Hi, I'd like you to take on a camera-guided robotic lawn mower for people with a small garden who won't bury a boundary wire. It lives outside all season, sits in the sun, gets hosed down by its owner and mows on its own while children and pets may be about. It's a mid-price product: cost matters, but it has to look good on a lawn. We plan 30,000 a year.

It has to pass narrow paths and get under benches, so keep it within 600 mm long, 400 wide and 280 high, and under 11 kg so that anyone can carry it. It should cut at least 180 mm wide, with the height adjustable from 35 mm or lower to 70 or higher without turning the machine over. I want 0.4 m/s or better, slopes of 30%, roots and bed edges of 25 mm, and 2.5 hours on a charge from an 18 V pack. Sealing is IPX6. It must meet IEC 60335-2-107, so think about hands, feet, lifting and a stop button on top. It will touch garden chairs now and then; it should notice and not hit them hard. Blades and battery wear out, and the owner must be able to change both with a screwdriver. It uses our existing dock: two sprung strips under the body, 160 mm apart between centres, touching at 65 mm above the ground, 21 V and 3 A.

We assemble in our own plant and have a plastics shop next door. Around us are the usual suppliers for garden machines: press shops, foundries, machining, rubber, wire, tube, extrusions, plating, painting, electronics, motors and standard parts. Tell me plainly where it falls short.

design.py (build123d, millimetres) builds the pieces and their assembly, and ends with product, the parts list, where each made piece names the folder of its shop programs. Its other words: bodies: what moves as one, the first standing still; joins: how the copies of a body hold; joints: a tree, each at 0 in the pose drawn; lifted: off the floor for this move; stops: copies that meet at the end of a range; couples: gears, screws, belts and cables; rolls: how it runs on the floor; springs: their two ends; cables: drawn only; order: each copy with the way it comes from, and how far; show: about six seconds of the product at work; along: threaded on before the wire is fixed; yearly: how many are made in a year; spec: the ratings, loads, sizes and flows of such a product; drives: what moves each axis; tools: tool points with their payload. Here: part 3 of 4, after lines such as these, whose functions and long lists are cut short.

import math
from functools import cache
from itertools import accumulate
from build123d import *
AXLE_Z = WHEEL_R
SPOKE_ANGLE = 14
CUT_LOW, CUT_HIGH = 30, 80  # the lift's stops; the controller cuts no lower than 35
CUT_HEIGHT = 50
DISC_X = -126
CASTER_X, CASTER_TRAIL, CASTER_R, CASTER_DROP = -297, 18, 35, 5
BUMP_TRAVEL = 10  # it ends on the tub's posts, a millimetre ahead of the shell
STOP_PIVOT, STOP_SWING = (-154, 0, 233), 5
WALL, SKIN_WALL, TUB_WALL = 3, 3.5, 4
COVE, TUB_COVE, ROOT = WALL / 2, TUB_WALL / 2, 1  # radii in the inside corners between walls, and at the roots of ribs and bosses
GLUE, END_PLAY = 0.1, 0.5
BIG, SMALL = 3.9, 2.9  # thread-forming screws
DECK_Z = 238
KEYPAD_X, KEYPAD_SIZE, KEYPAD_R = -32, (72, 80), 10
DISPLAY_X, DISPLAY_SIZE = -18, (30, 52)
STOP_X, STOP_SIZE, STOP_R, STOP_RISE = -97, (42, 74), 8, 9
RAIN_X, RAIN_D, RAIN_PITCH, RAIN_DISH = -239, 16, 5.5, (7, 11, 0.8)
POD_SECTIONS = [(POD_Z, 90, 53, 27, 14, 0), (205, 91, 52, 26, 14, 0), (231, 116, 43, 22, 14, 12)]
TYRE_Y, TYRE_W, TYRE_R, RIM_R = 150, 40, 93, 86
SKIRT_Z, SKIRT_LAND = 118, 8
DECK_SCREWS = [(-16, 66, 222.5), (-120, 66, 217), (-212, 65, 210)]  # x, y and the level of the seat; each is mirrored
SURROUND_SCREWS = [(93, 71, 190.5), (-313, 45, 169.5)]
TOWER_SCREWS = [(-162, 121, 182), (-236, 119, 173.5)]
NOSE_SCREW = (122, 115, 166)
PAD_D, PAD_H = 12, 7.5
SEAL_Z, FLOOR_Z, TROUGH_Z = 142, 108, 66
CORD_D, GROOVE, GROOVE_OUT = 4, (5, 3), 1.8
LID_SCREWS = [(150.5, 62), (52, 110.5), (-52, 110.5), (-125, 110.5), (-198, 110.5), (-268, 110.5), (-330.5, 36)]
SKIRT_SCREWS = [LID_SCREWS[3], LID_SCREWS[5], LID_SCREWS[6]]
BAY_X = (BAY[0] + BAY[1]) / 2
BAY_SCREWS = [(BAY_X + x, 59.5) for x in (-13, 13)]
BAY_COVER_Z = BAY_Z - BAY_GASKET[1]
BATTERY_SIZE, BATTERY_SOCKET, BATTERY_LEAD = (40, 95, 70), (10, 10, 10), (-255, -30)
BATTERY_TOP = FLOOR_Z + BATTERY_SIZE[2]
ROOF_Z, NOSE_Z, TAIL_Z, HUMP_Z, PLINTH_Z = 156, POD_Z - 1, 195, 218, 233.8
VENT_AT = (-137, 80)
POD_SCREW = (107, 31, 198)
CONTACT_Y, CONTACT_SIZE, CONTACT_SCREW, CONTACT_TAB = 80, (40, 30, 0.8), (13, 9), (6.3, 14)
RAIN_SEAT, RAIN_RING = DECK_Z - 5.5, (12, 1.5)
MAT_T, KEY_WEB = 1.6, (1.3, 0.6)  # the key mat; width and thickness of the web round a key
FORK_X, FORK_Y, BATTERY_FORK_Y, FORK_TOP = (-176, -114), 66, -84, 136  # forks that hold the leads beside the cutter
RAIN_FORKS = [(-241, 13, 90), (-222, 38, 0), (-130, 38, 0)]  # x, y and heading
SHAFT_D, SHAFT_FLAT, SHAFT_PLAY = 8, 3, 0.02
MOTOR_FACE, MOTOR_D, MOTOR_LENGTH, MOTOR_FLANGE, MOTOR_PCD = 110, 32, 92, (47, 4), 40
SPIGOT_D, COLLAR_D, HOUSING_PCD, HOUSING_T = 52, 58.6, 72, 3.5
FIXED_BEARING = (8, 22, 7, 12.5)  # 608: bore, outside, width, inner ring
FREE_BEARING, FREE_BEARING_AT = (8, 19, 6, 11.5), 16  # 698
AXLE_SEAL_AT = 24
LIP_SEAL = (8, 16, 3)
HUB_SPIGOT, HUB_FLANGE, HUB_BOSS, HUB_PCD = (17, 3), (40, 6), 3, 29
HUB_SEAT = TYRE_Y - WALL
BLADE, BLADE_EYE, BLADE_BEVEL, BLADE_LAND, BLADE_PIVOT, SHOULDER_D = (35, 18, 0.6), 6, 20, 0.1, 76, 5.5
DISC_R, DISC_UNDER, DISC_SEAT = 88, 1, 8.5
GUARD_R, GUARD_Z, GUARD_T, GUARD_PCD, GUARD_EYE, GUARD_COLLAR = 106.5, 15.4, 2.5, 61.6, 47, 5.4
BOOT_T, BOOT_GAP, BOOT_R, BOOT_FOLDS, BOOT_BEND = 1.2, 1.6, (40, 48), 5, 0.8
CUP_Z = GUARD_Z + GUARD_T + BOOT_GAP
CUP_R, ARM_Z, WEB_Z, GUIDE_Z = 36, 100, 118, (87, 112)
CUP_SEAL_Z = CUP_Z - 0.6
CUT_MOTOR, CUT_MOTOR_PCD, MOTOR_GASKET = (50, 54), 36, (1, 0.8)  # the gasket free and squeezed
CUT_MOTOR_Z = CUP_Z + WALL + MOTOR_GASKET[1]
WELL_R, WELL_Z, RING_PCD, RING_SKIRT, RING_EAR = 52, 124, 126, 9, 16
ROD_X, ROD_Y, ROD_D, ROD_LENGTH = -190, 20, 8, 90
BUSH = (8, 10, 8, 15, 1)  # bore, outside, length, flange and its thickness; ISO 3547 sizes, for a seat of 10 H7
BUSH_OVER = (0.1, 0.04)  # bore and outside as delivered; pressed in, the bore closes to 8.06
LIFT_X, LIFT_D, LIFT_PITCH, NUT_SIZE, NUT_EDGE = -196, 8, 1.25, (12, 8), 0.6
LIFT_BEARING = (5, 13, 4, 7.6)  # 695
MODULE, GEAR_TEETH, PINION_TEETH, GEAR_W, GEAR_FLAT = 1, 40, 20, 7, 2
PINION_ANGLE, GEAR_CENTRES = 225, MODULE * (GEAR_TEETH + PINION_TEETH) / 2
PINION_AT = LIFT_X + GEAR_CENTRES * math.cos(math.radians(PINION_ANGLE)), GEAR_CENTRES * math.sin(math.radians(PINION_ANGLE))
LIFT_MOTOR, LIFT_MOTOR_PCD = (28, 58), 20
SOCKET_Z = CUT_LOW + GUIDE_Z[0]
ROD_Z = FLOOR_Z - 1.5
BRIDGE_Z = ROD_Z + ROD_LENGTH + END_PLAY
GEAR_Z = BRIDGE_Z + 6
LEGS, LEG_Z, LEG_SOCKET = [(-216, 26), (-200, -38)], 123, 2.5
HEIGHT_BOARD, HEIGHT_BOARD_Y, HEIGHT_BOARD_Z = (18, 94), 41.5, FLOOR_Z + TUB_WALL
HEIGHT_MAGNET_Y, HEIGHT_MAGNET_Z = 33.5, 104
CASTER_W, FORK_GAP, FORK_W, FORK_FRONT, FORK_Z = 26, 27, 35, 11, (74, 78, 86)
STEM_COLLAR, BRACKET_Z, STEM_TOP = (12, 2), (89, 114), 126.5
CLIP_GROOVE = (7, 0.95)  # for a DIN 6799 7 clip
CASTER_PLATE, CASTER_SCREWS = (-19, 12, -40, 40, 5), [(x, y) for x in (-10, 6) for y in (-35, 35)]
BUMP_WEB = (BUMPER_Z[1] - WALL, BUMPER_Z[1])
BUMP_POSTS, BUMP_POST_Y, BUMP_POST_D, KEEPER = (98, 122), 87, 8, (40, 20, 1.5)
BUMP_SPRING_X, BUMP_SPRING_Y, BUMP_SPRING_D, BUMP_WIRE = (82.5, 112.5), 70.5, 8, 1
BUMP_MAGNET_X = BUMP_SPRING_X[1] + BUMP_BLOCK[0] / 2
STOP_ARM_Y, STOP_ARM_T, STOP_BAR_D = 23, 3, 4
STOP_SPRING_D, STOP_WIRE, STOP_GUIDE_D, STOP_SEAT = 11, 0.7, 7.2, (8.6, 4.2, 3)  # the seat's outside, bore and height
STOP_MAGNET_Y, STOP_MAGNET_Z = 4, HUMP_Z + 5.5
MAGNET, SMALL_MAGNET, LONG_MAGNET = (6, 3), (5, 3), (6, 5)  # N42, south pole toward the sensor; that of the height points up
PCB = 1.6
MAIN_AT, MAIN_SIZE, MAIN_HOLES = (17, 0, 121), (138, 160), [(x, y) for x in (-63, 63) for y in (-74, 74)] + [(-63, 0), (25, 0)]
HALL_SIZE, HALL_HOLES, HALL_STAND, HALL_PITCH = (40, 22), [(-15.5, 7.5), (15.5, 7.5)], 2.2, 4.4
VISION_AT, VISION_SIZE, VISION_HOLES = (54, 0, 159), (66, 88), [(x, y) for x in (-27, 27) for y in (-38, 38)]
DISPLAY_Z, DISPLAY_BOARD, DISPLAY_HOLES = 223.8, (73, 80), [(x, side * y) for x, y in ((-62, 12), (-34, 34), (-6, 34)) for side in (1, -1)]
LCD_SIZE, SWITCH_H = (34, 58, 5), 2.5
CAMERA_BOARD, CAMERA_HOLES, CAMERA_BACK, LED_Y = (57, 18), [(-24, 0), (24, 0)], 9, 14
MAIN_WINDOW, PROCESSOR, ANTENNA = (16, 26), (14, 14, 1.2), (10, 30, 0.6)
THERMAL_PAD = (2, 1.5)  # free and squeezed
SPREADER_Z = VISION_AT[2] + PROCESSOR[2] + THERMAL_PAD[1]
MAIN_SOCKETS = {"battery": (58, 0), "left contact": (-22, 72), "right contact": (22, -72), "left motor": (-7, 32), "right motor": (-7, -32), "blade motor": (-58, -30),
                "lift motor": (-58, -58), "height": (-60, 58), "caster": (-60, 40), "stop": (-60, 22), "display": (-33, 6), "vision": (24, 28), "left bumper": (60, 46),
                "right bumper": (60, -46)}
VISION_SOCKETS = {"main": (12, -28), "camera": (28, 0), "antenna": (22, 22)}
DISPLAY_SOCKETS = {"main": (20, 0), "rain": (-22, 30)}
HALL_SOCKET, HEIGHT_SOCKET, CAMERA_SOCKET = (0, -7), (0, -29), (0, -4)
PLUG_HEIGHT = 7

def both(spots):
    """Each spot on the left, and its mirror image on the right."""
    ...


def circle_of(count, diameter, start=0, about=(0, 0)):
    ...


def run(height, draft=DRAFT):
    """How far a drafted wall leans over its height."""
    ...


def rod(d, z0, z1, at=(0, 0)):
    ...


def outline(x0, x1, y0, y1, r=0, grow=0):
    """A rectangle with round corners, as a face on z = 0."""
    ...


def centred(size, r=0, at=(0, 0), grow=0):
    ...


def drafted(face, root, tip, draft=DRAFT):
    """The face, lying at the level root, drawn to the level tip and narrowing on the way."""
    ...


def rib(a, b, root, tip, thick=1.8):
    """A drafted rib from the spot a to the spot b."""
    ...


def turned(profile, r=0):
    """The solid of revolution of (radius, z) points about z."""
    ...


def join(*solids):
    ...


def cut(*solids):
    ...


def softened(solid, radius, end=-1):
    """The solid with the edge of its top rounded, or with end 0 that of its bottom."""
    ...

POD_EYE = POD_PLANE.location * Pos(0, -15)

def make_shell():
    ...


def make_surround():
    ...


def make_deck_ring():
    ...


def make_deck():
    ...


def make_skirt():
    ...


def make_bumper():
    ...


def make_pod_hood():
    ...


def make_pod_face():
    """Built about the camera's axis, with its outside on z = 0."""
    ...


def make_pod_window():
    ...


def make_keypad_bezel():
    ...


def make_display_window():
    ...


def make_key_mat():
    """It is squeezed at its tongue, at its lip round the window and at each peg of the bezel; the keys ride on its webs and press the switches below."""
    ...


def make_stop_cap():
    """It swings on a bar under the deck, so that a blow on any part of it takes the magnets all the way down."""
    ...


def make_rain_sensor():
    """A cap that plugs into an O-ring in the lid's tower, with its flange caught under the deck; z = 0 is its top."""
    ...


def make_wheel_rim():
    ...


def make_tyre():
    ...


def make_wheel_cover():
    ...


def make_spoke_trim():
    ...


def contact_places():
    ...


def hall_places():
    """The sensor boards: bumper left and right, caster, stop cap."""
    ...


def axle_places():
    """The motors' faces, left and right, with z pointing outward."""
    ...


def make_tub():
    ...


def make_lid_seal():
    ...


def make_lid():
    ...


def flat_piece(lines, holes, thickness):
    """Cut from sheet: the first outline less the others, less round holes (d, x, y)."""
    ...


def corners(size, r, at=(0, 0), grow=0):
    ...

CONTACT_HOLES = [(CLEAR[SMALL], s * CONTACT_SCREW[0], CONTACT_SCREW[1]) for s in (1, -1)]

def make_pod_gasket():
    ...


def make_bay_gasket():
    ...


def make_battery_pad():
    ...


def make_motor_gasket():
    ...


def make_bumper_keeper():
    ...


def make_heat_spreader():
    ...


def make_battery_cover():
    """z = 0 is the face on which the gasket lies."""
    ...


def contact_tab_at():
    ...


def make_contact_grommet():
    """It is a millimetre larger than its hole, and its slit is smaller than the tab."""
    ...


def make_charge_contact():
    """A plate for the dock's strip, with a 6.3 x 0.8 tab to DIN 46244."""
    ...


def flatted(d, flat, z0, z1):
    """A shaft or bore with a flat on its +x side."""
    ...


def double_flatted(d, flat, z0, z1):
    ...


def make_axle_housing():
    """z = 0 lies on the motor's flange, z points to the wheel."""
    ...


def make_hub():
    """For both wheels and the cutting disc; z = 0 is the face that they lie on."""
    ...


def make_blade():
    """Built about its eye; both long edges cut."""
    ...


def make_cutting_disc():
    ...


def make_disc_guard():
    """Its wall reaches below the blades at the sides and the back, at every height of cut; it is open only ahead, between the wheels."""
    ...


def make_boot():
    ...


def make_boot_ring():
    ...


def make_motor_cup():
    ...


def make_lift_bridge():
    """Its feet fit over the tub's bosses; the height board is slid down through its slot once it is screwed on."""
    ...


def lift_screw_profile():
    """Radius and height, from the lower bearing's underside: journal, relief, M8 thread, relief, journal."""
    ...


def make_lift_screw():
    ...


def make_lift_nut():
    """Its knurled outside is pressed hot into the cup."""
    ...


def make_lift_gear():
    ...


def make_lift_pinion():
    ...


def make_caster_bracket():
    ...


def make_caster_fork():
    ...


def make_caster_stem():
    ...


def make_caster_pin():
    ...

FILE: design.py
def make_caster_wheel():
    half, r, bore = CASTER_W / 2, CASTER_R, SHAFT_D / 2 + 0.1
    side = [(bore, 0), (bore + 0.15, half), (bore + 2.9, half), (bore + 3.2, 1.5), (r - 3.7, 1.5), (r - 3.5, half - 1), (r - 1.4, half - 1), (r - 0.4, half / 2), (r, 0)]
    with BuildPart() as wheel:
        join(turned(side + [(x, -z) for x, z in side[-2:0:-1]]))
        join(*(rib(a, b, way, way * 9, 1.8) for a, b in zip(circle_of(6, 12), circle_of(6, 2 * r - 6)) for way in (1, -1)))
    return wheel.part


# ================================================================ boards, springs
def bare_board(size, holes):
    return flat_piece([corners(size, 2)], [(3.2, x, y) for x, y in holes], PCB)


def make_main_board():
    return flat_piece([corners(MAIN_SIZE, 2), corners(MAIN_WINDOW, 3, (-MAIN_AT[0], 0))], [(3.2, x, y) for x, y in MAIN_HOLES], PCB)


def make_vision_board():
    return bare_board(VISION_SIZE, VISION_HOLES)


def make_display_board():
    return bare_board(DISPLAY_BOARD, [(x - KEYPAD_X, y) for x, y in DISPLAY_HOLES])


def make_hall_board():
    return bare_board(HALL_SIZE, HALL_HOLES)


def make_height_board():
    return bare_board(HEIGHT_BOARD, [])


def make_camera_board():
    return bare_board(CAMERA_BOARD, CAMERA_HOLES)


def sleeve(outer, inner, z0, z1):
    with BuildPart() as piece:
        join(rod(outer, z0, z1))
        cut(rod(inner, z0, z1))
    return piece.part


STOP_SPRING_LENGTH = DECK_Z + STOP_RISE - 2.2 - HUMP_Z
BUMP_SPRING_LENGTH = BUMP_SPRING_X[1] - BUMP_SPRING_X[0]


def make_stop_spring():
    return sleeve(STOP_SPRING_D, STOP_SPRING_D - 2 * STOP_WIRE, 0, STOP_SPRING_LENGTH)


def make_bumper_spring():
    return sleeve(BUMP_SPRING_D, BUMP_SPRING_D - 2 * BUMP_WIRE, 0, BUMP_SPRING_LENGTH)


# ================================================================ bought parts
def tapping_screw(d, length):
    return turned([(0, -length), (0.1 * d, -length), (d / 2, 0.8 * d - length), (d / 2, 0), (0.95 * d, 0), (0.95 * d, 0.48 * d), (0.63 * d, 0.83 * d), (0.3 * d, 0.83 * d), (0, 0.3 * d)])


def pan_screw(d, length):
    head, high = {3: (5.6, 2.4), 4: (8, 3.1)}[d]
    return turned([(0, -length), (0.39 * d, -length), (d / 2, 0.12 * d - length), (d / 2, 0), (head / 2, 0), (head / 2, 0.45 * high), (0.3 * head, high), (0.28 * d, high), (0, 0.3 * high)])


def blade_screw():
    """M4 shoulder screw; z = 0 is the face that carries the blade."""
    return turned([(0, -6.5), (1.6, -6.5), (2, -6), (2, -DISC_UNDER), (SHOULDER_D / 2, -DISC_UNDER), (SHOULDER_D / 2, 0), (5, 0), (5, 0.8), (3, 2.2), (1.1, 2.2), (0, 0.6)])


def bearing_rings(bore, outside, width, shoulder):
    """Inner and outer ring of a deep-groove bearing."""
    r = outside / 2
    track = lambda play: [(shoulder / 2 + play + out, width / 2 + side * (half + play)) for out, side, half in ((0, -1, 0.8), (0.8, -1, 0.4), (0.8, 1, 0.4), (0, 1, 0.8))]
    inner = [(bore / 2, 0), (shoulder / 2, 0), *track(0), (shoulder / 2, width), (bore / 2, width)]
    outer = [(shoulder / 2 + 0.1, 0.3), (r - 1.6, 0.3), (r - 1.6, 0), (r, 0), (r, width), (r - 1.6, width), (r - 1.6, width - 0.3), (shoulder / 2 + 0.1, width - 0.3), *track(0.1)[::-1]]
    return turned(inner), turned(outer)


def lip_seal():
    """z = 0 is its open side, which faces the wet; it is slid over the shaft back first."""
    bore, outside, width = LIP_SEAL
    return turned([(outside / 2, 0), (outside / 2, width), (bore / 2 + 1, width), (bore / 2 - 0.15, width / 2), (bore / 2 + 0.6, 0.6), (bore / 2 + 1.6, width - 1),
                   (outside / 2 - 1.2, width - 1), (outside / 2 - 1.2, 0)])


def flanged_bush():
    """z = 0 is under the flange."""
    bore, outside, length, flange, thick = BUSH
    inner, outer = (bore + BUSH_OVER[0]) / 2, (outside + BUSH_OVER[1]) / 2
    return turned([(inner, thick - 0.5), (inner + 0.5, thick), (flange / 2, thick), (flange / 2, 0), (outer, 0), (outer, 0.4 - length), (outer - 0.3, -length), (inner, -length)])


def chamfered_pin(d, length, edge):
    return turned([(0, 0), (d / 2 - edge, 0), (d / 2, edge), (d / 2, length - edge), (d / 2 - edge, length), (0, length)])


def e_clip():
    with BuildPart() as clip:
        join(sleeve(14, CLIP_GROOVE[0], 0, 0.9))
        cut(drafted(outline(0, 8, -2.92, 2.92), 0, 0.9, 0))
    return clip.part


SHAFT_END = HUB_SEAT + HUB_SPIGOT[1] - MOTOR_FACE - 0.3
HUB_LENGTH = HUB_SPIGOT[1] + HUB_FLANGE[1] + HUB_BOSS


def driving_shaft(root, end):
    """An 8 g7 shaft along z, with two flats for the hub and an M4 thread in its end, whose screw is tightened to 0.8 N m.

    Its end and the shoulders of the flats have 20 degree lead-ins for the lip seal, to DIN 3760.
    """
    r = (SHAFT_D - SHAFT_PLAY) / 2
    led_in = lambda z, length: turned([(0, root), (r, root), (r, z - length), (r - run(length, 20), z), (0, z)])
    with BuildPart() as shaft:
        join(led_in(end - HUB_LENGTH + 0.3, 1), led_in(end, 2) & double_flatted(SHAFT_D + 1, SHAFT_FLAT, root, end))
        cut(rod(4, end - 10, end))
    return shaft.part


def wheel_gearmotor():
    """Case and output; z = 0 is the flange's face. The last planet carrier floats in the case, and runs on the axle housing's two bearings."""
    r, (flange, thick) = MOTOR_D / 2, MOTOR_FLANGE
    with BuildPart() as case:
        join(turned([(0, 0), (flange / 2 - 0.7, 0), (flange / 2, -0.7), (flange / 2, -thick), (r, -thick), (r, -44), (r - 0.6, -44), (r - 0.6, -46), (r, -46), (r, 5 - MOTOR_LENGTH),
                     (r - 1, 5 - MOTOR_LENGTH), (r - 1, -MOTOR_LENGTH), (0, -MOTOR_LENGTH)]))
        cut(rod(SHAFT_D + 0.1, -16, 0), rod(26, -14, -5), rod(14, -0.6, 0), *(rod(3.3, -thick, 0, at) for at in circle_of(4, MOTOR_PCD)))
    with BuildPart() as output:
        join(driving_shaft(-15, SHAFT_END), rod(25, -13.9, -5.1))
    return case.part, output.part


CUT_SHAFT_END = CUT_MOTOR_Z - DISC_SEAT + HUB_SPIGOT[1] - 0.3


def blade_motor():
    """Stator and rotor; z = 0 is the mounting face, and the shaft points along z."""
    r, length = CUT_MOTOR[0] / 2, CUT_MOTOR[1]
    with BuildPart() as stator:
        join(turned([(0, 0), (r, 0), (r, 6 - length), (r - 2, 4 - length), (12, 4 - length), (11, -length), (0, -length)]))
        cut(rod(SHAFT_D + 0.1, 3 - length, 0), rod(27, -41.1, -8.9), *(rod(4, -7, 0, at) for at in circle_of(4, CUT_MOTOR_PCD, 45)))
    with BuildPart() as rotor:
        join(driving_shaft(4 - length, CUT_SHAFT_END), rod(26, -41, -9))
    return stator.part, rotor.part


def lift_gearmotor():
    """Case and output; z = 0 is the mounting face."""
    r, length = LIFT_MOTOR[0] / 2, LIFT_MOTOR[1]
    seat_z = GEAR_Z - BRIDGE_Z
    with BuildPart() as case:
        join(turned([(0, 2.5), (4, 2.5), (4, 0), (r, 0), (r, -22), (r - 1.5, -22), (r - 1.5, 7 - length), (r - 0.5, 7 - length), (r - 0.5, -length), (0, -length)]))
        cut(rod(4.1, -10, 2.5), rod(11, -8.1, -4.9), *(rod(3, -5, 0, at) for at in circle_of(4, LIFT_MOTOR_PCD, 45)))
    with BuildPart() as output:
        join(rod(4, -9, seat_z), rod(10, -8, -5), flatted(4, 1.5, 0, seat_z + GEAR_W))
    return case.part, output.part


def battery_pack():
    """Ten upright 18650 cells between two holders, behind their protection board; z = 0 is its top, which carries the keyed socket."""
    length, width, high = BATTERY_SIZE
    with BuildPart() as pack:
        join(drafted(centred((length, width), 3), -high, 3 - high, 0), softened(drafted(centred((length, width), 3), -3, 0, 0), COVE),
             drafted(outline(length / 2 - 3, length / 2, 3 - width / 2, width / 2 - 3), -high, -3, 0),
             *(rod(18.2, 2 - high, -2, (x, 18.8 * k)) for k in range(-2, 3) for x in (9.6 - length / 2, length / 2 - 11.6)))
        join(Pos(BATTERY_LEAD[0] - BAY_X, BATTERY_LEAD[1]) * plain_block(BATTERY_SOCKET))
    return pack.part


def camera_module():
    """z = 0 is its back, and it looks along z."""
    with BuildPart() as camera:
        join(drafted(centred((8.6, 8.6)), 0, 4, 0), rod(7, 4, 6), rod(5, 6, 7))
    return camera.part


def plain_block(size, r=0.5):
    return drafted(centred(size[:2], r), 0, size[2], 0)


def o_ring(bore, cord):
    return Solid.make_torus((bore + cord) / 2, cord / 2)


def vent_plug():
    return turned([(1.5, -7), (3.6, -7), (4.6, -4.6), (4.6, -4), (4.15, -4), (4.15, 0), (6, 0), (6, 3.5), (5, 4.5), (0, 4.5), (0, 3), (1.5, 3)])


# ================================================================ places
FLIP = Rot(180, 0, 0)
AXLES, HALLS, CONTACTS = axle_places(), hall_places(), contact_places()
WHEELS = [Pos(0, side * TYRE_Y, AXLE_Z) * Rot(0, -SPOKE_ANGLE, 0) * Rot(-90 * side, 0, 0) for side in (1, -1)]
CUTTER = Pos(DISC_X, 0, CUT_HEIGHT)
HUBS = [wheel * Pos(0, 0, -WALL) for wheel in WHEELS] + [CUTTER * Pos(0, 0, DISC_SEAT) * FLIP]
BLADES = [CUTTER * Rot(0, 0, 120 * k) * Pos(BLADE_PIVOT, 0) for k in range(3)]
BLADE_MOTOR = CUTTER * Pos(0, 0, CUT_MOTOR_Z) * FLIP
PINION_TURN = Rot(0, 0, PINION_ANGLE - 180 + 180 / PINION_TEETH)
CASTER = Pos(CASTER_X, 0)
CASTER_AXLE = CASTER * Pos(-CASTER_TRAIL, 0, CASTER_R) * Rot(-90, 0, 0)
MAIN, VISION, DISPLAY = Pos(MAIN_AT), Pos(VISION_AT) * FLIP, Pos(KEYPAD_X, 0, DISPLAY_Z)
HEIGHT = Pos(ROD_X, HEIGHT_BOARD_Y + PCB, HEIGHT_BOARD_Z + HEIGHT_BOARD[1] / 2) * Rot(90, 0, 0)
CAMERA = POD_EYE * Pos(0, 0, -CAMERA_BACK - PCB)
POD_ROOF = Pos(POD_SECTIONS[2][1], 0, POD_SECTIONS[2][0] - 2.5) * Rot(0, POD_SECTIONS[2][5], 0) * Pos(16, 0) * FLIP
RODS, POSTS = both([(ROD_X, ROD_Y)]), both([(x, BUMP_POST_Y) for x in BUMP_POSTS])
RAIN_PINS = [(RAIN_X, side * RAIN_PITCH / 2, DECK_Z - 9) for side in (1, -1)]
BUMP_SPRING_Z = (BUMP_WEB[1] + FLOOR_Z) / 2
LIFT_BEARING_LEVELS = SOCKET_Z - LIFT_BEARING[2], BRIDGE_Z - END_PLAY - LIFT_BEARING[2]


def downward(points, z, place=Pos()):
    """Places of screws whose heads lie on the level z."""
    return [place * Pos(x, y, z) for x, y in points]


def upward(points, z, place=Pos()):
    """Places of screws that go in from below."""
    return [p * FLIP for p in downward(points, z, place)]


if __name__ == "__main__":
    rim, tyre, cover, trim, housing, hub = make_wheel_rim(), make_tyre(), make_wheel_cover(), make_spoke_trim(), make_axle_housing(), make_hub()
    contact, grommet, hall_board, blade = make_charge_contact(), make_contact_grommet(), make_hall_board(), make_blade()
    keeper, stop_spring, bumper_spring, small_magnet = make_bumper_keeper(), make_stop_spring(), make_bumper_spring(), chamfered_pin(*SMALL_MAGNET, 0.15)
    (gearmotor, output), (stator, rotor), (lift_case, lift_output) = wheel_gearmotor(), blade_motor(), lift_gearmotor()
    (fixed_inner, fixed_outer), (free_inner, free_outer), (lift_inner, lift_outer) = (bearing_rings(*size) for size in (FIXED_BEARING, FREE_BEARING, LIFT_BEARING))
    big, longer, longest, small, short, slim = (tapping_screw(*size) for size in ((BIG, 13), (BIG, 16), (BIG, 19), (SMALL, 9.5), (SMALL, 8), (SMALL, 13)))
    m4, m3, washer, magnet, bush, seal, clip = pan_screw(4, 8), pan_screw(3, 6), sleeve(12, 4.3, 0, 1), chamfered_pin(*MAGNET, 0.15), flanged_bush(), lip_seal(), e_clip()
    assembly = Compound(children=[
        make_tub(),  # Tub-1
        make_lid(),  # Lid-1
        Pos(0, 0, SEAL_Z - GROOVE[1]) * make_lid_seal(),  # Lid seal-1

        *[p * big for p in downward(both(LID_SCREWS), SEAL_Z + WALL)],  # Lid screw
        Pos(*VENT_AT, ROOF_Z) * vent_plug(),  # Vent plug-1
        make_shell(),  # Shell-1
        make_surround(),  # Surround-1
        make_deck_ring(),  # Deck ring-1
        make_deck(),  # Deck-1
        make_skirt(),  # Skirt-1
        *[Pos(x, y, z - PAD_H) * FLIP * longer for x, y, z in both(DECK_SCREWS)],  # Deck screw
        *[Pos(x, y, z - PAD_H) * FLIP * longer for x, y, z in both(SURROUND_SCREWS)],  # Surround screw
        *[Pos(x, y, z - PAD_H - WALL) * FLIP * longest for x, y, z in both(TOWER_SCREWS)],  # Tower screw
        *[Pos(x, y, z - WALL) * FLIP * big for x, y, z in both([NOSE_SCREW])],  # Nose screw
        *[p * big for p in upward(both(SKIRT_SCREWS), SKIRT_Z - WALL)],  # Skirt screw
        make_bumper(),  # Bumper-1
        *[Pos(BUMP_SPRING_X[0], side * BUMP_SPRING_Y, BUMP_SPRING_Z) * Rot(0, 90, 0) * bumper_spring for side in (1, -1)],  # Bumper spring
        *[Pos(BUMP_MAGNET_X, side * BUMP_SPRING_Y, FLOOR_Z - 0.6 - MAGNET[1]) * magnet for side in (1, -1)],  # Bumper magnet
        *[Pos(sum(BUMP_POSTS) / 2, side * BUMP_POST_Y, BUMP_WEB[0] - KEEPER[2]) * keeper for side in (1, -1)],  # Bumper keeper
        *[p * big for p in upward(POSTS, BUMP_WEB[0] - KEEPER[2])],  # Bumper screw
        make_pod_hood(),  # Pod hood-1
        POD_EYE * make_pod_face(),  # Pod face-1
        POD_EYE * make_pod_window(),  # Pod window-1
        Pos(0, 0, NOSE_Z) * make_pod_gasket(),  # Pod gasket-1
        *[Pos(x, y, z - WALL) * FLIP * big for x, y, z in both([POD_SCREW])],  # Pod screw
        CAMERA * make_camera_board(),  # Camera board-1
        CAMERA * Pos(0, 0, PCB) * camera_module(),  # Camera module-1
        *[p * short for p in upward(CAMERA_HOLES, 0, CAMERA)],  # Camera board screw
        make_keypad_bezel(),  # Keypad bezel-1
        make_key_mat(),  # Key mat-1
        Pos(DISPLAY_X, 0, PLINTH_Z + MAT_T) * make_display_window(),  # Display window-1
        DISPLAY * make_display_board(),  # Display board-1
        Pos(DISPLAY_X, 0, DISPLAY_Z + PCB) * plain_block(LCD_SIZE),  # Display-1
        *[p * small for p in upward(DISPLAY_HOLES, DISPLAY_Z)],  # Display board screw
        make_stop_cap(),  # Stop cap-1
        *[Pos(STOP_X, side * STOP_ARM_Y, HUMP_Z) * stop_spring for side in (1, -1)],  # Stop spring
        *[Pos(STOP_X, side * STOP_MAGNET_Y, STOP_MAGNET_Z) * small_magnet for side in (1, -1)],  # Stop magnet
        Pos(RAIN_X, 0, DECK_Z) * make_rain_sensor(),  # Rain sensor-1
        Pos(RAIN_X, 0, RAIN_SEAT - 1.5) * o_ring(*RAIN_RING),  # Rain sensor O-ring-1
        *[Pos(at) * chamfered_pin(2, 10, 0.2) for at in RAIN_PINS],  # Rain pin
        MAIN * make_main_board(),  # Main board-1
        *[p * small for p in downward(MAIN_HOLES, PCB, MAIN)],  # Main board screw
        VISION * make_vision_board(),  # Vision board-1
        Pos(VISION_AT) * plain_block(PROCESSOR),  # Vision processor-1
        Pos(VISION_AT) * Pos(0, 0, PROCESSOR[2]) * plain_block((*PROCESSOR[:2], THERMAL_PAD[0])),  # Thermal pad-1
        Pos(*VISION_AT[:2], SPREADER_Z) * make_heat_spreader(),  # Heat spreader-1
        *[p * short for p in downward(VISION_HOLES, PCB, VISION)],  # Vision board screw
        POD_ROOF * plain_block(ANTENNA),  # Antenna-1
        *[place * hall_board for place in HALLS],  # Hall board
        *[p * short for place in HALLS for p in downward(HALL_HOLES, PCB, place)],  # Hall board screw
        HEIGHT * make_height_board(),  # Height board-1
        Pos(BAY_X, 0, BATTERY_TOP) * battery_pack(),  # Battery pack-1
        Pos(BAY_X, 0, BAY_COVER_Z) * make_battery_cover(),  # Battery cover-1
        Pos(BAY_X, 0, BAY_COVER_Z) * make_bay_gasket(),  # Bay gasket-1
        Pos(BAY_X, 0, BAY_COVER_Z) * make_battery_pad(),  # Battery pad-1
        *[p * big for p in upward(both(BAY_SCREWS), BAY_COVER_Z - WALL)],  # Battery cover screw
        *[place * contact for place in CONTACTS],  # Charge contact
        *[place * Pos(*contact_tab_at(), CONTACT_SIZE[2]) * grommet for place in CONTACTS],  # Contact grommet
        *[p * small for place in CONTACTS for p in upward([hole[1:] for hole in CONTACT_HOLES], 0, place)],  # Contact screw
        *[axle * housing for axle in AXLES],  # Axle housing
        *[axle * Pos(0, 0, 0.75) * o_ring(53, 2) for axle in AXLES],  # Axle O-ring
        *[p * big for axle in AXLES for p in downward(circle_of(4, HOUSING_PCD, 45), HOUSING_T, axle)],  # Axle housing screw
        *[axle * gearmotor for axle in AXLES],  # Wheel gearmotor
        *[wheel * Pos(0, 0, MOTOR_FACE - TYRE_Y) * output for wheel in WHEELS],  # Wheel gearmotor output
        *[p * slim for axle in AXLES for p in upward(circle_of(4, MOTOR_PCD), -MOTOR_FLANGE[1], axle)],  # Gearmotor screw
        *[axle * fixed_inner for axle in AXLES],  # Fixed bearing inner
        *[axle * fixed_outer for axle in AXLES],  # Fixed bearing outer
        *[axle * Pos(0, 0, FREE_BEARING_AT) * free_inner for axle in AXLES],  # Free bearing inner
        *[axle * Pos(0, 0, FREE_BEARING_AT) * free_outer for axle in AXLES],  # Free bearing outer
        *[axle * Pos(0, 0, AXLE_SEAL_AT + LIP_SEAL[2]) * FLIP * seal for axle in AXLES],  # Axle seal
        *[place * hub for place in HUBS],  # Hub
        *[place * Pos(0, 0, HUB_SPIGOT[1]) * washer for place in HUBS],  # Hub washer
        *[place * Pos(0, 0, HUB_SPIGOT[1] + 1) * m4 for place in HUBS],  # Shaft screw, thread lock
        *[p * m4 for place in HUBS for p in downward(circle_of(3, HUB_PCD), WALL, place)],  # Hub screw, thread lock
        *[wheel * rim for wheel in WHEELS],  # Wheel rim
        *[wheel * Rot(0, 0, -SPOKE_ANGLE) * tyre for wheel in WHEELS],  # Tyre
        *[wheel * cover for wheel in WHEELS],  # Wheel cover
        *[wheel * trim for wheel in WHEELS],  # Spoke trim
        CUTTER * make_motor_cup(),  # Motor cup-1
        BLADE_MOTOR * stator,  # Blade motor-1
        BLADE_MOTOR * rotor,  # Blade motor rotor-1
        CUTTER * Pos(0, 0, CUP_Z + WALL) * make_motor_gasket(),  # Motor gasket-1
        CUTTER * Pos(0, 0, CUP_SEAL_Z) * seal,  # Cup seal-1
        *[p * m4 for p in upward(circle_of(4, CUT_MOTOR_PCD, 45), CUP_Z, CUTTER)],  # Blade motor screw, thread lock
        CUTTER * make_disc_guard(),  # Disc guard-1
        *[p * slim for p in upward(circle_of(4, GUARD_PCD), GUARD_Z, CUTTER)],  # Guard screw
        CUTTER * make_cutting_disc(),  # Cutting disc-1
        *[place * Pos(0, 0, DISC_UNDER) * FLIP * sleeve(5, 4, -6, 0) for place in BLADES],  # Blade insert
        *[place * blade for place in BLADES],  # Blade
        *[place * FLIP * blade_screw() for place in BLADES],  # Blade screw, thread lock
        CUTTER * make_boot(),  # Boot-1
        Pos(DISC_X, 0, WELL_Z + BOOT_GAP) * make_boot_ring(),  # Boot ring-1
        *[p * big for p in downward(circle_of(4, RING_PCD, 45, (DISC_X, 0)), WELL_Z + BOOT_GAP + WALL)],  # Boot ring screw
        *[Pos(x, y, ROD_Z) * chamfered_pin(ROD_D, ROD_LENGTH, 0.8) for x, y in RODS],  # Guide rod
        *[p * bush for p in downward(RODS, CUT_HEIGHT + GUIDE_Z[1] - BUSH[4]) + upward(RODS, CUT_HEIGHT + GUIDE_Z[0] + BUSH[4])],  # Guide bush
        Pos(ROD_X, HEIGHT_MAGNET_Y, CUT_HEIGHT + HEIGHT_MAGNET_Z) * chamfered_pin(*LONG_MAGNET, 0.15),  # Height magnet-1
        Pos(LIFT_X, 0, CUT_HEIGHT + ARM_Z + WALL - NUT_SIZE[1]) * make_lift_nut(),  # Lift nut-1
        Pos(LIFT_X, 0, LIFT_BEARING_LEVELS[0]) * make_lift_screw(),  # Lift screw-1
        *[Pos(LIFT_X, 0, z) * lift_inner for z in LIFT_BEARING_LEVELS],  # Lift bearing inner
        *[Pos(LIFT_X, 0, z) * lift_outer for z in LIFT_BEARING_LEVELS],  # Lift bearing outer
        make_lift_bridge(),  # Lift bridge-1
        *[p * big for p in downward(LEGS, LEG_Z + WALL)],  # Bridge screw
        Pos(*PINION_AT, BRIDGE_Z) * lift_case,  # Lift gearmotor-1
        Pos(*PINION_AT, BRIDGE_Z) * PINION_TURN * lift_output,  # Lift gearmotor output-1
        *[p * m3 for p in downward(circle_of(4, LIFT_MOTOR_PCD, 45, PINION_AT), BRIDGE_Z + WALL)],  # Lift motor screw, thread lock
        Pos(*PINION_AT, GEAR_Z) * PINION_TURN * make_lift_pinion(),  # Lift pinion-1
        Pos(LIFT_X, 0, GEAR_Z) * make_lift_gear(),  # Lift gear-1
        CASTER * make_caster_bracket(),  # Caster bracket-1
        *[p * big for p in upward(CASTER_SCREWS, FLOOR_Z - 4, CASTER)],  # Caster screw
        *[p * bush for p in downward([(0, 0)], BRACKET_Z[1], CASTER) + upward([(0, 0)], BRACKET_Z[0], CASTER)],  # Caster bush
        CASTER * Pos(0, 0, FORK_Z[0]) * make_caster_stem(),  # Caster stem-1
        CASTER * Pos(0, 0, BRACKET_Z[1] + BUSH[4] + CASTER_DROP) * clip,  # Stem clip-1
        CASTER * Pos(0, 0, STEM_TOP - SMALL_MAGNET[1]) * small_magnet,  # Stem magnet-1
        CASTER * make_caster_fork(),  # Caster fork-1
        CASTER_AXLE * Pos(0, 0, -FORK_W / 2) * make_caster_pin(),  # Caster pin-1
        CASTER_AXLE * Pos(0, 0, FORK_W / 2 + 0.3) * clip,  # Pin clip-1
        CASTER_AXLE * make_caster_wheel(),  # Caster wheel-1
    ])


# ================================================================ product
WHITE, DARK, BLACK, GREY = "#f1efee plastic", "#2b2d3a plastic", "#1c1c1e plastic", "#6f747c plastic"
MADE = {
    ("ASA", WHITE): ["Shell", "Deck", "Pod hood", "Pod face", "Wheel cover"],
    ("ASA", DARK): ["Surround", "Deck ring", "Rain sensor"],
    ("ASA", "#2e2f31 plastic"): ["Skirt"],
    ("ASA", BLACK): ["Spoke trim"],
    ("ASA", GREY): ["Bumper"],
    ("ASA", "#f5303f plastic"): ["Stop cap"],
    ("PC", BLACK): ["Keypad bezel"],
    ("PC", "clear"): ["Pod window", "Display window"],
    ("PP-GF30", BLACK): ["Tub", "Lid", "Battery cover", "Disc guard", "Wheel rim"],
    ("PA6-GF30", BLACK): ["Axle housing", "Motor cup", "Lift bridge", "Boot ring", "Cutting disc", "Caster bracket", "Caster fork"],
    ("PA6", BLACK): ["Caster wheel", "Lift pinion"],
    ("acetal (POM)", "white plastic"): ["Lift gear"],
    ("TPE", "black rubber"): ["Tyre"],
    ("rubber EPDM", "black rubber"): ["Boot", "Contact grommet", "Motor gasket"],
    ("rubber EPDM", "#4a4d55 rubber"): ["Key mat"],
    ("silicone", "#4a4d55 rubber"): ["Lid seal"],
    ("foam", "black rubber"): ["Pod gasket", "Bay gasket", "Battery pad"],
    ("aluminium A380", "aluminium"): ["Hub"],
    ("aluminium 5052-H32", "aluminium"): ["Heat spreader"],
    ("brass C260", "nickel"): ["Charge contact"],
    ("brass C360", "brass"): ["Lift nut"],
    ("stainless steel 420", "stainless steel"): ["Blade"],
    ("stainless steel 303", "stainless steel"): ["Lift screw"],
    ("stainless steel 304", "stainless steel"): ["Caster stem", "Caster pin", "Bumper keeper", "Stop spring", "Bumper spring"],
    ("FR4", "green plastic"): ["Main board", "Vision board", "Display board", "Camera board", "Hall board", "Height board"],
}
STAINLESS = {
    "TAPPING 3.9x13": ["Lid screw", "Nose screw", "Skirt screw", "Bumper screw", "Pod screw", "Battery cover screw", "Axle housing screw", "Boot ring screw", "Bridge screw", "Caster screw"],
    "TAPPING 3.9x16": ["Deck screw", "Surround screw"],
    "TAPPING 3.9x19": ["Tower screw"],
    "TAPPING 2.9x8": ["Camera board screw", "Vision board screw", "Hall board screw"],
    "TAPPING 2.9x9.5": ["Display board screw", "Main board screw", "Contact screw"],
    "TAPPING 2.9x13": ["Gearmotor screw", "Guard screw"],
    "ISO7045 M4x8": ["Shaft screw, thread lock", "Hub screw, thread lock", "Blade motor screw, thread lock"],
    "ISO7045 M3x6": ["Lift motor screw, thread lock"],
    "ISO 7093 washer M4": ["Hub washer"],
    "DIN6799 7": ["Stem clip", "Pin clip"],
    "ISO2338 8x90": ["Guide rod"],
    "ISO2338 2x10": ["Rain pin"],
}
STANDARD = {
    "MAGNET 6x3": ["Bumper magnet"],
    "MAGNET 6x5": ["Height magnet"],
    "MAGNET 5x3": ["Stop magnet", "Stem magnet"],
    "INSERT M4x6": ["Blade insert"],
    "ORING 53x2": ["Axle O-ring"],
    "ORING 12x1.5": ["Rain sensor O-ring"],
}
WHEEL_UNIT = "brushless planetary gear motor 18 V 20 W, 32 mm, 169:1, with Hall encoder"
BLADE_UNIT = "brushless motor 18 V 50 W 2800 rpm, 50 mm, with Hall encoder"
LIFT_UNIT = "DC gear motor 18 V 3 W 290 rpm, 28 mm, with encoder"


def thread(d, pitch, at, z0, z1, male=False):
    return {"male": male, "d": d, "pitch": pitch, "from": [*at, z0], "to": [*at, z1]}


def unit(name, material, finish, grams, threads=()):
    return {"bought": name, "material": material, "finish": finish, "grams": grams, **({"threads": list(threads)} if threads else {})}


def copies(name, *numbers):
    return [f"{name}-{n}" for n in numbers or [1]]


def share(name, count, k):
    """The k-th lot of count copies."""
    return copies(name, *range(count * k + 1, count * (k + 1) + 1))


def one(*names, n=1):
    return [f"{name}-{n}" for name in names]


def xyz(place, *point):
    return [round(v, 2) for v in (place * Pos(*point)).position]


def way(place, *direction):
    return [round(v, 4) for v in (place * Pos(*direction)).position - place.position]


PIECES = {name: {"folder": name.lower().replace(" ", "_"), "material": material, "finish": finish} for (material, finish), names in MADE.items() for name in names}
PIECES |= {name: {"bought": size, "material": "stainless steel 304", "finish": "stainless steel"} for size, names in STAINLESS.items() for name in names}
PIECES |= {name: {"bought": size} for size, names in STANDARD.items() for name in names}
PIECES |= {f"{name} bearing {ring}": unit(f"ball bearing {size}-2RS", "bearing steel 100Cr6", "steel", round(part * grams, 1))
           for name, size, grams in (("Fixed", 608, 12), ("Free", 698, 7.5), ("Lift", 695, 2.5)) for ring, part in (("inner", 0.4), ("outer", 0.6))}
PIECES |= {name: unit("radial lip seal 8x16x3 NBR", "rubber NBR", "black rubber", 1) for name in ("Axle seal", "Cup seal")}
PIECES |= {name: unit("flanged plain bush 8x10x8, self-lubricating", "acetal (POM)", "#c9b37e plastic", 0.5) for name in ("Guide bush", "Caster bush")}
PIECES |= {
    "Wheel gearmotor": unit(WHEEL_UNIT, "steel", "zinc steel", 480),
    "Wheel gearmotor output": unit(WHEEL_UNIT, "stainless steel 420", "stainless steel", 60, [thread(4, 0.7, (0, 0), SHAFT_END, SHAFT_END - 10)]),
    "Blade motor": unit(BLADE_UNIT, "steel", "zinc steel", 370, [thread(4, 0.7, at, 0, -7) for at in circle_of(4, CUT_MOTOR_PCD, 45)]),
    "Blade motor rotor": unit(BLADE_UNIT, "stainless steel 420", "stainless steel", 140, [thread(4, 0.7, (0, 0), CUT_SHAFT_END, CUT_SHAFT_END - 10)]),
    "Lift gearmotor": unit(LIFT_UNIT, "steel", "zinc steel", 105, [thread(3, 0.5, at, 0, -5) for at in circle_of(4, LIFT_MOTOR_PCD, 45)]),
    "Lift gearmotor output": unit(LIFT_UNIT, "steel", "steel", 5),
    "Blade screw, thread lock": unit("blade shoulder screw M4x6.5, coated with thread lock", "stainless steel 304", "stainless steel", 1.5, [thread(4, 0.7, (0, 0), -DISC_UNDER, -6.5, True)]),
    "Battery pack": unit("lithium-ion battery pack 18 V 5 Ah, 5S2P 18650, with protection board and thermistor", "lithium-ion", "#2f62b5 plastic", 700),
    "Camera module": unit("camera module 2 MP MIPI 3.3 V", "PC", BLACK, 1),
    "Display": unit("LCD display module 128x64 with backlight 3.3 V", "glass", "#39412f plastic", 12),
    "Vision processor": unit("vision processor chip, BGA 14x14, 1.8 W", "epoxy", BLACK, 0.6),
    "Antenna": unit("self-adhesive Wi-Fi antenna 2.4 GHz", "PET", BLACK, 1),
    "Thermal pad": unit("self-adhesive thermal pad 14x14x2, silicone-free", "rubber", "#9aa0a8 rubber", 0.5),
    "Vent plug": unit("snap-in membrane vent 8 mm", "TPE", "black rubber", 1),
}
PIECES["Hub"]["threads"] = [thread(4, 0.7, at, 0, -HUB_FLANGE[1]) for at in circle_of(3, HUB_PCD)]
PIECES["Lift nut"]["threads"] = [thread(LIFT_D, LIFT_PITCH, (0, 0), 0, NUT_SIZE[1])]
PIECES["Lift screw"]["threads"] = [thread(LIFT_D, LIFT_PITCH, (0, 0), lift_screw_profile()[4][1], lift_screw_profile()[7][1], True)]

X, Y, Z, BACK, RIGHT, DOWN = [1, 0, 0], [0, 1, 0], [0, 0, 1], [-1, 0, 0], [0, -1, 0], [0, 0, -1]
SIDES = [("left", Y, RIGHT), ("right", RIGHT, Y)]  # name, outward, inward
LOOK, BEHIND = way(POD_EYE, 0, 0, 1), way(POD_EYE, 0, 0, -1)


def put(names, side=None, travel=30):
    names = [names if names[0] == "@" or names[-1].isdigit() else names + "-1"] if isinstance(names, str) else names
    return {"put": names, "from": side, "travel": travel} if side else {"put": names}


def group(name, *steps):
    return {"group": name, "steps": list(steps)}


def drive_steps(k):
    (side, out, inward), n = SIDES[k], k + 1
    bearing = lambda kind: one(f"{kind} bearing inner", f"{kind} bearing outer", n=n)
    return [group(f"{side} drive", put(f"Axle housing-{n}"), put(bearing("Free"), inward, 40), put(bearing("Fixed"), inward),
                  put(one("Wheel gearmotor", "Wheel gearmotor output", n=n), inward, 60), put(share("Gearmotor screw", 4, k), inward, 110), put(f"Axle seal-{n}", out),
                  put(f"Axle O-ring-{n}", inward, 100)),
            put(f"@{side} drive", out, 130), put(share("Axle housing screw", 4, k), out, 40),
            put(f"Hub-{n}", out), put(f"Hub washer-{n}", out), put(f"Shaft screw, thread lock-{n}", out)]


def wheel_steps(k):
    (side, out, inward), n = SIDES[k], k + 1
    # The tyre is injected round the rim in its own mould
    return [group(f"{side} wheel", put(f"Wheel rim-{n}"), {"put": [f"Tyre-{n}"], "in_place": "poured"}), put(f"@{side} wheel", out, 70), put(share("Hub screw, thread lock", 3, k), out, 50),
            group(f"{side} cover", put(f"Wheel cover-{n}"), put(f"Spoke trim-{n}", out)), put(f"@{side} cover", out, 50)]


def wheel_body(k):
    turning = "Wheel gearmotor output", "Fixed bearing inner", "Free bearing inner", "Hub", "Hub washer", "Shaft screw, thread lock", "Wheel rim", "Tyre", "Wheel cover", "Spoke trim"
    return share("Hub screw, thread lock", 3, k) + one(*turning, n=k + 1)


def hinge(name, on, at, axis, **words):
    return {"name": name, "type": "hinge", "on": on, "moves": name, "at": list(at), "axis": axis, **words}


def slide(name, at, axis, low, high):
    return {"name": name, "type": "slide", "on": "frame", "moves": name, "at": list(at), "axis": axis, "range": [low, high]}


def lead(d, *points, finish="black rubber"):
    """A cable through (place, direction) pairs on the frame, or (body, place, direction)."""
    return {"d": d, "finish": finish, "through": [[p[0] if len(p) == 3 else "frame", list(p[-2]), list(p[-1])] for p in points]}


def main_plug(name):
    """The last stretch of a lead, down into its plug on the main board."""
    return xyz(MAIN, *MAIN_SOCKETS[name], PCB + PLUG_HEIGHT), DOWN


def hall_plug(k):
    return xyz(HALLS[k], *HALL_SOCKET, PCB + PLUG_HEIGHT), way(HALLS[k], 0, 0, 1)


def over(name, rise, back, heading):
    """The crest of the bow in which a lead comes to its plug."""
    x, y, z = main_plug(name)[0]
    return (x - heading[0] * back, y - heading[1] * back, z + rise), heading


def loop(centre, r, first, last, start, count, hand=1):
    """Points a quarter turn apart on a service loop, from the level first to the level last."""
    angles, step = [math.radians(start + hand * 90 * k) for k in range(count)], (last - first) / (count - 1)
    return [((round(centre[0] + r * math.cos(a), 1), round(centre[1] + r * math.sin(a), 1), first + k * step),
             [round(-hand * math.sin(a)), round(hand * math.cos(a)), round(step / (r * math.pi / 2), 2)]) for k, a in enumerate(angles)]


def forks(y, z):
    """A lead's way through the tub's forks."""
    return [((x + end, y, z), X) for x in FORK_X for end in (-4, 4)]


def through_rain_forks(aside):
    places = [Pos(x, y, HUMP_Z - TUB_WALL - 3.4) * Rot(0, 0, heading) for x, y, heading in RAIN_FORKS]
    return [(xyz(place, end, aside, 0), way(place, 1, 0, 0)) for place in places for end in (-4, 4)] + [((-62, 31 + aside, 209), X)]


product = {
    "name": "Robotic lawn mower",
    "yearly": 30000,
    "pieces": PIECES,
    "bodies": {
        "frame": ["Tub-1"],
        "left wheel": wheel_body(0),
        "right wheel": wheel_body(1),
        "cutter": one("Motor cup", "Blade motor", "Motor gasket", "Cup seal", "Disc guard", "Lift nut", "Height magnet", "Boot")
        + [c for name in ("Blade motor screw, thread lock", "Guard screw", "Guide bush") for c in share(name, 4, 0)],
        "disc": one("Blade motor rotor", "Cutting disc") + one("Hub", "Hub washer", "Shaft screw, thread lock", n=3) + share("Hub screw, thread lock", 3, 2)
        + share("Blade insert", 3, 0) + share("Blade screw, thread lock", 3, 0),
        **{f"blade {n}": [f"Blade-{n}"] for n in (1, 2, 3)},
        "lift screw": one("Lift screw", "Lift gear") + copies("Lift bearing inner", 1, 2),
        "lift pinion": one("Lift gearmotor output", "Lift pinion"),
        "caster": one("Caster stem", "Stem clip", "Stem magnet", "Caster fork", "Caster pin", "Pin clip"),
        "caster wheel": ["Caster wheel-1"],
        "bumper": ["Bumper-1", *copies("Bumper magnet", 1, 2)],
        "stop cap": ["Stop cap-1", *copies("Stop magnet", 1, 2)],
    },
    "joins": [
        *([*one(a, b), "glue"] for a, b in (("Pod face", "Pod hood"), ("Pod window", "Pod face"), ("Display window", "Keypad bezel"), ("Antenna", "Pod hood"),
                                            ("Thermal pad", "Vision processor"), ("Stem magnet", "Caster stem"), ("Height magnet", "Motor cup"))),
        *([f"{name}-{n}", f"{host}-1", "glue"] for name, host in (("Bumper magnet", "Bumper"), ("Stop magnet", "Stop cap"), ("Rain pin", "Rain sensor")) for n in (1, 2)),
        *([*one(a, b), "solder"] for a, b in (("Display", "Display board"), ("Camera module", "Camera board"), ("Vision processor", "Vision board"))),
        *([*one(a, b), "snap"] for a, b in (("Vent plug", "Lid"), ("Stem clip", "Caster stem"), ("Pin clip", "Caster pin"))),
        *([*one(a, b), "press"] for a, b in (("Cup seal", "Motor cup"), ("Guide rod", "Tub"), ("Lift gear", "Lift screw"), ("Lift pinion", "Lift gearmotor output"),
                                             ("Caster stem", "Caster fork"))),
        *([f"{name}-{n}", f"{host}-1", "press"] for name, count, host in (("Guide bush", 4, "Motor cup"), ("Caster bush", 2, "Caster bracket"), ("Contact grommet", 2, "Tub"))
          for n in range(1, count + 1)),
        # The nut and the inserts are melted in with their knurls
        ["Lift nut-1", "Motor cup-1", "press"], *([insert, "Cutting disc-1", "press"] for insert in share("Blade insert", 3, 0)),
        # The lift screw's bearings are pressed on by their inner rings, up to its shoulders, while both its ends are free
        *([ring, "Lift screw-1", "press"] for ring in copies("Lift bearing inner", 1, 2)),
        # The wheel shafts slide into their inner rings with retaining compound, so that no press force goes through the balls
        *([*one(f"{kind} bearing {ring}", host, n=n), how] for kind in ("Fixed", "Free")
          for ring, host, how in (("inner", "Wheel gearmotor output", "glue"), ("outer", "Axle housing", "press")) for n in (1, 2)),
        *([*one(a, b, n=n), how] for n in (1, 2) for a, b, how in (("Axle seal", "Axle housing", "press"), ("Tyre", "Wheel rim", "overmould"),
                                                                   ("Wheel cover", "Wheel rim", "snap"), ("Spoke trim", "Wheel cover", "glue"))),
    ],
    "joints": [
        *(hinge(f"{side} wheel", "frame", xyz(wheel, 0, 0, 0), Y) for (side, _, _), wheel in zip(SIDES, WHEELS)),
        slide("cutter", (ROD_X, 0, CUT_HEIGHT + ARM_Z), Z, CUT_LOW - CUT_HEIGHT, CUT_HIGH - CUT_HEIGHT),
        hinge("lift screw", "frame", (LIFT_X, 0, GEAR_Z), Z),
        hinge("lift pinion", "frame", (*PINION_AT, GEAR_Z), Z),
        hinge("disc", "cutter", (DISC_X, 0, CUT_HEIGHT), Z),
        *(hinge(f"blade {k + 1}", "disc", xyz(place, 0, 0, 0), Z, slack=True) for k, place in enumerate(BLADES)),
        {**slide("caster", (CASTER_X, 0, FLOOR_Z), Z, -CASTER_DROP, 0), "type": "turn-slide", "lifted": True},
        hinge("caster wheel", "caster", xyz(CASTER_AXLE, 0, 0, 0), Y),
        # Hit off centre, the bumper also swings up to 3 degrees about the far side's posts
        slide("bumper", (BUMP_POSTS[1], 0, BUMP_WEB[0]), BACK, 0, BUMP_TRAVEL),
        hinge("stop cap", "frame", STOP_PIVOT, Y, range=[0, STOP_SWING]),
    ],
    "stops": [
        {"joint": "cutter", "at": CUT_LOW - CUT_HEIGHT, "between": ["Guide bush-3", "Tub-1"]}, {"joint": "cutter", "at": CUT_HIGH - CUT_HEIGHT, "between": ["Guide bush-1", "Lift bridge-1"]},
        {"joint": "caster.slide", "at": 0, "between": ["Caster stem-1", "Caster bush-2"]}, {"joint": "caster.slide", "at": -CASTER_DROP, "between": ["Stem clip-1", "Caster bush-1"]},
        *({"joint": "bumper", "at": at, "between": ["Bumper-1", "Tub-1"]} for at in (0, BUMP_TRAVEL)),
        {"joint": "stop cap", "at": 0, "between": ["Stop cap-1", "Deck-1"]}, {"joint": "stop cap", "at": STOP_SWING, "between": ["Stop cap-1", "Lid-1"]},
    ],
    "couples": [
        {"follows": "lift screw", "drive": "cutter", "ratio": -360 / LIFT_PITCH, "between": ["Lift screw-1", "Lift nut-1"]},
        {"follows": "lift pinion", "drive": "lift screw", "ratio": -GEAR_TEETH / PINION_TEETH, "between": ["Lift pinion-1", "Lift gear-1"]},
    ],
    "springs": [
        *({"copy": f"Bumper spring-{n}", "from": ["frame", [BUMP_SPRING_X[0], y, BUMP_SPRING_Z]], "to": ["bumper", [BUMP_SPRING_X[1], y, BUMP_SPRING_Z]]}
          for n, y in ((1, BUMP_SPRING_Y), (2, -BUMP_SPRING_Y))),
        *({"copy": f"Stop spring-{n}", "from": ["frame", [STOP_X, y, HUMP_Z]], "to": ["stop cap", [STOP_X, y, HUMP_Z + STOP_SPRING_LENGTH]]} for n, y in ((1, STOP_ARM_Y), (2, -STOP_ARM_Y))),
        {"copy": "Boot-1", "from": ["frame", [DISC_X, 0, WELL_Z]], "to": ["cutter", [DISC_X, 0, CUT_HEIGHT + CUP_Z]]},
    ],
    "rolls": {"along": X, "wheels": [["left wheel", "Tyre-1"], ["right wheel", "Tyre-2"], ["caster wheel", "Caster wheel-1"]]},
    "drives": [
        *({"joint": f"{side} wheel", "by": one("Wheel gearmotor", "Wheel gearmotor output", n=k + 1), "rated": 3, "peak": 4.5, "speed": 285} for k, (side, _, _) in enumerate(SIDES)),
        {"joint": "disc", "by": one("Blade motor", "Blade motor rotor"), "rated": 0.17, "peak": 0.4, "speed": 2800 * 6},
        {"joint": "cutter", "by": one("Lift gearmotor", "Lift gearmotor output"), "rated": 80, "peak": 160, "speed": 3},
    ],
    "tools": [{"on": "Cutting disc-1", "at": [DISC_X, 0, CUT_HEIGHT], "payload_kg": 0}],
    # Rails: the pack gives 18 V (15 to 21), 11.1 A at the peak, through a 15 A fuse and the main switch, which the round key shuts and the controller holds; off, it gives 40 uA.
    # The dock's contacts give 21 V, 3 A, through a diode and the charge switch, and feed the logic as well, so that a flat pack is charged.
    # On the main board a step-down converter makes 5 V, 2 A for the vision board, the LEDs and the motors' Hall encoders, and a regulator 3.3 V, 0.3 A for logic, display and sensors.
    # Each wheel motor (1.1 A, limited to 1.65) and the blade motor (3 A, limited to 7) has a three-phase bridge and an eight-core lead: three phases, 5 V, ground and three Hall lines.
    # The lift motor (0.3 A) has an H-bridge and a six-core lead with its encoder; the lift screw locks itself. There is no fan.
    # The stop cap or a hanging caster trips a latch in hardware, which shuts all four bridges off at once. Transistors then short the wheels' windings, and stop the disc in 1.4 s;
    # they stay on while the mower is stopped or off. Bumper, tilt and height sensors and the motors' currents go to the controller, which can trip the latch too.
    # Keys, display and rain pins are on the display board; camera, LEDs and antenna on the vision board. Each has one lead to the main board.
    "cables": [
        # The slack lets the pack come out of its bay to be unplugged
        lead(4, *(((BATTERY_LEAD[0], y, BATTERY_TOP + 7.5), RIGHT) for y in (BATTERY_LEAD[1] - BATTERY_SOCKET[1] / 2, -47)), *(((BATTERY_LEAD[0], -60, z), DOWN) for z in (172, 150)),
             ((-268, -60, 137), BACK), *loop((-283, -73), 13, 134, 130, 90, 3), *forks(BATTERY_FORK_Y, 130), ((-20, -63, 144), X), ((62, -62, 144), X), ((75, -49, 144), Y),
             over("battery", 14.5, 14.5, Y), main_plug("battery"), finish="red rubber"),
        *(lead(2, (xyz(place, *contact_tab_at(), CONTACT_TAB[1]), Z), ((-24 * s, 82 * s, 100), [0, 0.5 * s, 1]), ((MAIN_AT[0] + MAIN_SOCKETS[name][0], 88 * s, 130), Z),
               over(name, 8, 8, [0, -s, 0]), main_plug(name), finish=colour)
          for place, s, name, colour in zip(CONTACTS, (1, -1), ("left contact", "right contact"), ("red rubber", "black rubber"))),
        *(lead(4, (xyz(axle, 0, 0, -MOTOR_LENGTH), inward), (xyz(axle, 0, 0, -MOTOR_LENGTH - 13)[:2] + [AXLE_Z + 13], Z), (xyz(axle, 0, 0, -MOTOR_LENGTH - 13)[:2] + [130], Z),
               over(f"{side} motor", 13.5, 13.5, out), main_plug(f"{side} motor")) for axle, (side, out, inward) in zip(AXLES, SIDES)),
        lead(4, ("cutter", xyz(BLADE_MOTOR, 0, 18, 4 - CUT_MOTOR[1]), Z), ("cutter", (DISC_X, -24, CUT_HEIGHT + ARM_Z + 4), Z), ((-84, -32, 193), X), ((-41, -30, 160), DOWN),
             main_plug("blade motor")),
        lead(3, ((*PINION_AT, BRIDGE_Z - LIFT_MOTOR[1]), DOWN), ((-218, -36, 125), RIGHT), ((-208, -59, 126), [1, -0.8, 0]), *forks(-FORK_Y, 130),
             over("lift motor", 10, 10, X), main_plug("lift motor")),
        lead(2.5, (xyz(HEIGHT, *HEIGHT_SOCKET, -PLUG_HEIGHT), Y), *forks(FORK_Y, 128), over("height", 8, 8, X), main_plug("height")),
        lead(2.5, hall_plug(2), ((-304, 8, 149), Y), ((-302, 44, 142), Y), ((-280, FORK_Y, 135), X), *forks(FORK_Y, 133), over("caster", 12, 12, X), main_plug("caster")),
        *(lead(2.5, hall_plug(k), ((101, 56 * s, 134), [-1, -0.8 * s, 0.3]), over(name, 8, 8, BACK), main_plug(name)) for k, s, name in ((0, 1, "left bumper"), (1, -1, "right bumper"))),
        # The three leads from the lid have loops, so that it can be raised to unplug them
        lead(2.5, hall_plug(3), ((-82, 1, 196), X), *loop((-56, 24), 20, 196, 162, 270, 5), main_plug("stop")),
        lead(3.5, (xyz(DISPLAY, *DISPLAY_SOCKETS["main"], -PLUG_HEIGHT), DOWN), *loop((-12, -20), 20, 196, 176, 180, 3), ((-3, 0, 163), [-1, 0.6, -0.7]), main_plug("display")),
        lead(3, (xyz(VISION, *VISION_SOCKETS["main"], PCB + 4), DOWN), ((66, 16, 143), RIGHT), *loop((53.5, -40), 12.5, 143, 143, 0, 3, -1), over("vision", 10, 10, Y), main_plug("vision")),
        *(lead(1.2, (at, DOWN), ((RAIN_X - 1 - s, at[1] / 2, 217), [-0.2, 0.1, -1]), *through_rain_forks(0.6 * s),
               (xyz(DISPLAY, DISPLAY_SOCKETS["rain"][0], DISPLAY_SOCKETS["rain"][1] + s, -PLUG_HEIGHT), Z)) for at, s in zip(RAIN_PINS, (1, -1))),
        lead(0.3, (xyz(CAMERA, *CAMERA_SOCKET, -1), way(CAMERA, 0, -1, 0)), ((114, 0, 172), [-0.2, 0, -1]), ((104, 0, 156), BACK),
             (xyz(VISION, *VISION_SOCKETS["camera"], PCB + 1), BACK), finish="white plastic"),
        lead(1.1, (xyz(VISION, *VISION_SOCKETS["antenna"], PCB + 1.5), X), ((104, -11, 155), X), ((113, -9, 166), Z), ((120, -9, 205), Z),
             (xyz(POD_ROOF, -3, 9, ANTENNA[2]), way(POD_ROOF, 0, 0, -1))),
    ],
    "order": [
        put("Tub"), *drive_steps(0), *drive_steps(1),
        put(copies("Contact grommet", 1, 2), DOWN), put(copies("Charge contact", 1, 2), DOWN), put(share("Contact screw", 4, 0), DOWN),
        put("Boot", Z, 90), put("Boot ring", Z), put(share("Boot ring screw", 4, 0), Z, 40), put("Guide rod", Z, 40),

        group("screw", put("Lift screw"), put(one("Lift bearing inner", "Lift bearing outer", n=2), Z)),
        group("carrier", put("Motor cup"), put(copies("Guide bush", 1, 2), Z), put(copies("Guide bush", 3, 4), DOWN), put("Lift nut", DOWN, 90), put("Height magnet", Z),
              put("Motor gasket", Z, 110), put(one("Blade motor", "Blade motor rotor"), Z, 130), put(share("Blade motor screw, thread lock", 4, 0), DOWN),
              put("Cup seal", DOWN), put("@screw", Z, 60), put(one("Lift bearing inner", "Lift bearing outer"), DOWN)),
        # The second rod goes in through its bushes, which hold it upright for the bridge
        put("@carrier", Z, 150), put("Guide rod-2", Z, 100),
        group("bridge", put("Lift bridge"), put(one("Lift gearmotor", "Lift gearmotor output"), DOWN, 100), put(share("Lift motor screw, thread lock", 4, 0), Z), put("Lift pinion", Z)),
        put("@bridge", Z, 100), put(copies("Bridge screw", 1, 2), Z, 110), put("Height board", Z, 100), put("Lift gear", Z),
        group("fork", put("Caster fork"), put("Caster stem", Z), put("Stem magnet", Z), put("Caster wheel", DOWN, 70), put("Caster pin", RIGHT, 45), put("Pin clip", BACK)),
        group("caster", put("Caster bracket"), put("Caster bush-1", Z), put("Caster bush-2", DOWN), put("@fork", DOWN, 50), put("Stem clip", BACK)),
        put(share("Hall board", 3, 0), Z, 40), put(share("Hall board screw", 6, 0), Z, 40), put("Main board", Z, 50), put(share("Main board screw", 6, 0), Z, 50),
        group("camera", put("Camera board"), put("Camera module", LOOK)),
        group("pod face", put("Pod face"), put("Pod window", LOOK), put("@camera", BEHIND), put(copies("Camera board screw", 1, 2), BEHIND)),
        group("pod", put("Pod hood"), put("Antenna", DOWN, 70), put("@pod face", LOOK)),
        group("keypad", put("Keypad bezel"), put("Display window", DOWN)),
        group("display", put("Display board"), put("Display", Z)),
        group("rain sensor", put("Rain sensor"), put(copies("Rain pin", 1, 2), Z), put("Rain sensor O-ring", DOWN)),
        group("vision", put("Vision board"), put("Vision processor", Z), put("Thermal pad", Z)),
        group("lid", put("Lid"), put("Vent plug", Z), put("Pod gasket", Z), put("@pod", Z, 80), put(copies("Pod screw", 1, 2), DOWN, 80), put("Key mat", Z), put("@keypad", Z),
              put("@display", DOWN, 100), put(share("Display board screw", 6, 0), DOWN, 100), put("@rain sensor", Z), put("Hall board-4", DOWN, 80), put(share("Hall board screw", 2, 3), DOWN, 80),
              put("Heat spreader", DOWN), put("@vision", DOWN), put(share("Vision board screw", 4, 0), DOWN)),
        put("Lid seal", Z), put("@lid", Z, 90), put(share("Lid screw", 14, 0), Z, 40),
        put(copies("Stop spring", 1, 2), Z), group("stop cap", put("Stop cap"), put(copies("Stop magnet", 1, 2), DOWN)), put("@stop cap", Z),
        group("top", put("Surround"), put("Deck ring", Z), put("Deck", Z, 40), put(share("Deck screw", 6, 0), DOWN, 70), put("Shell", DOWN, 100),
              put(share("Surround screw", 4, 0), DOWN, 100)),
        {"put": ["@top"], "path": [[0, 0, 11], [18, 0, 50], [0, 0, 100]]}, put(share("Tower screw", 4, 0), DOWN, 70), put(copies("Nose screw", 1, 2), DOWN, 70),
        put("Skirt", DOWN, 130), put(share("Skirt screw", 6, 0), DOWN, 70), put("@caster", DOWN, 90), put(share("Caster screw", 4, 0), DOWN, 20),
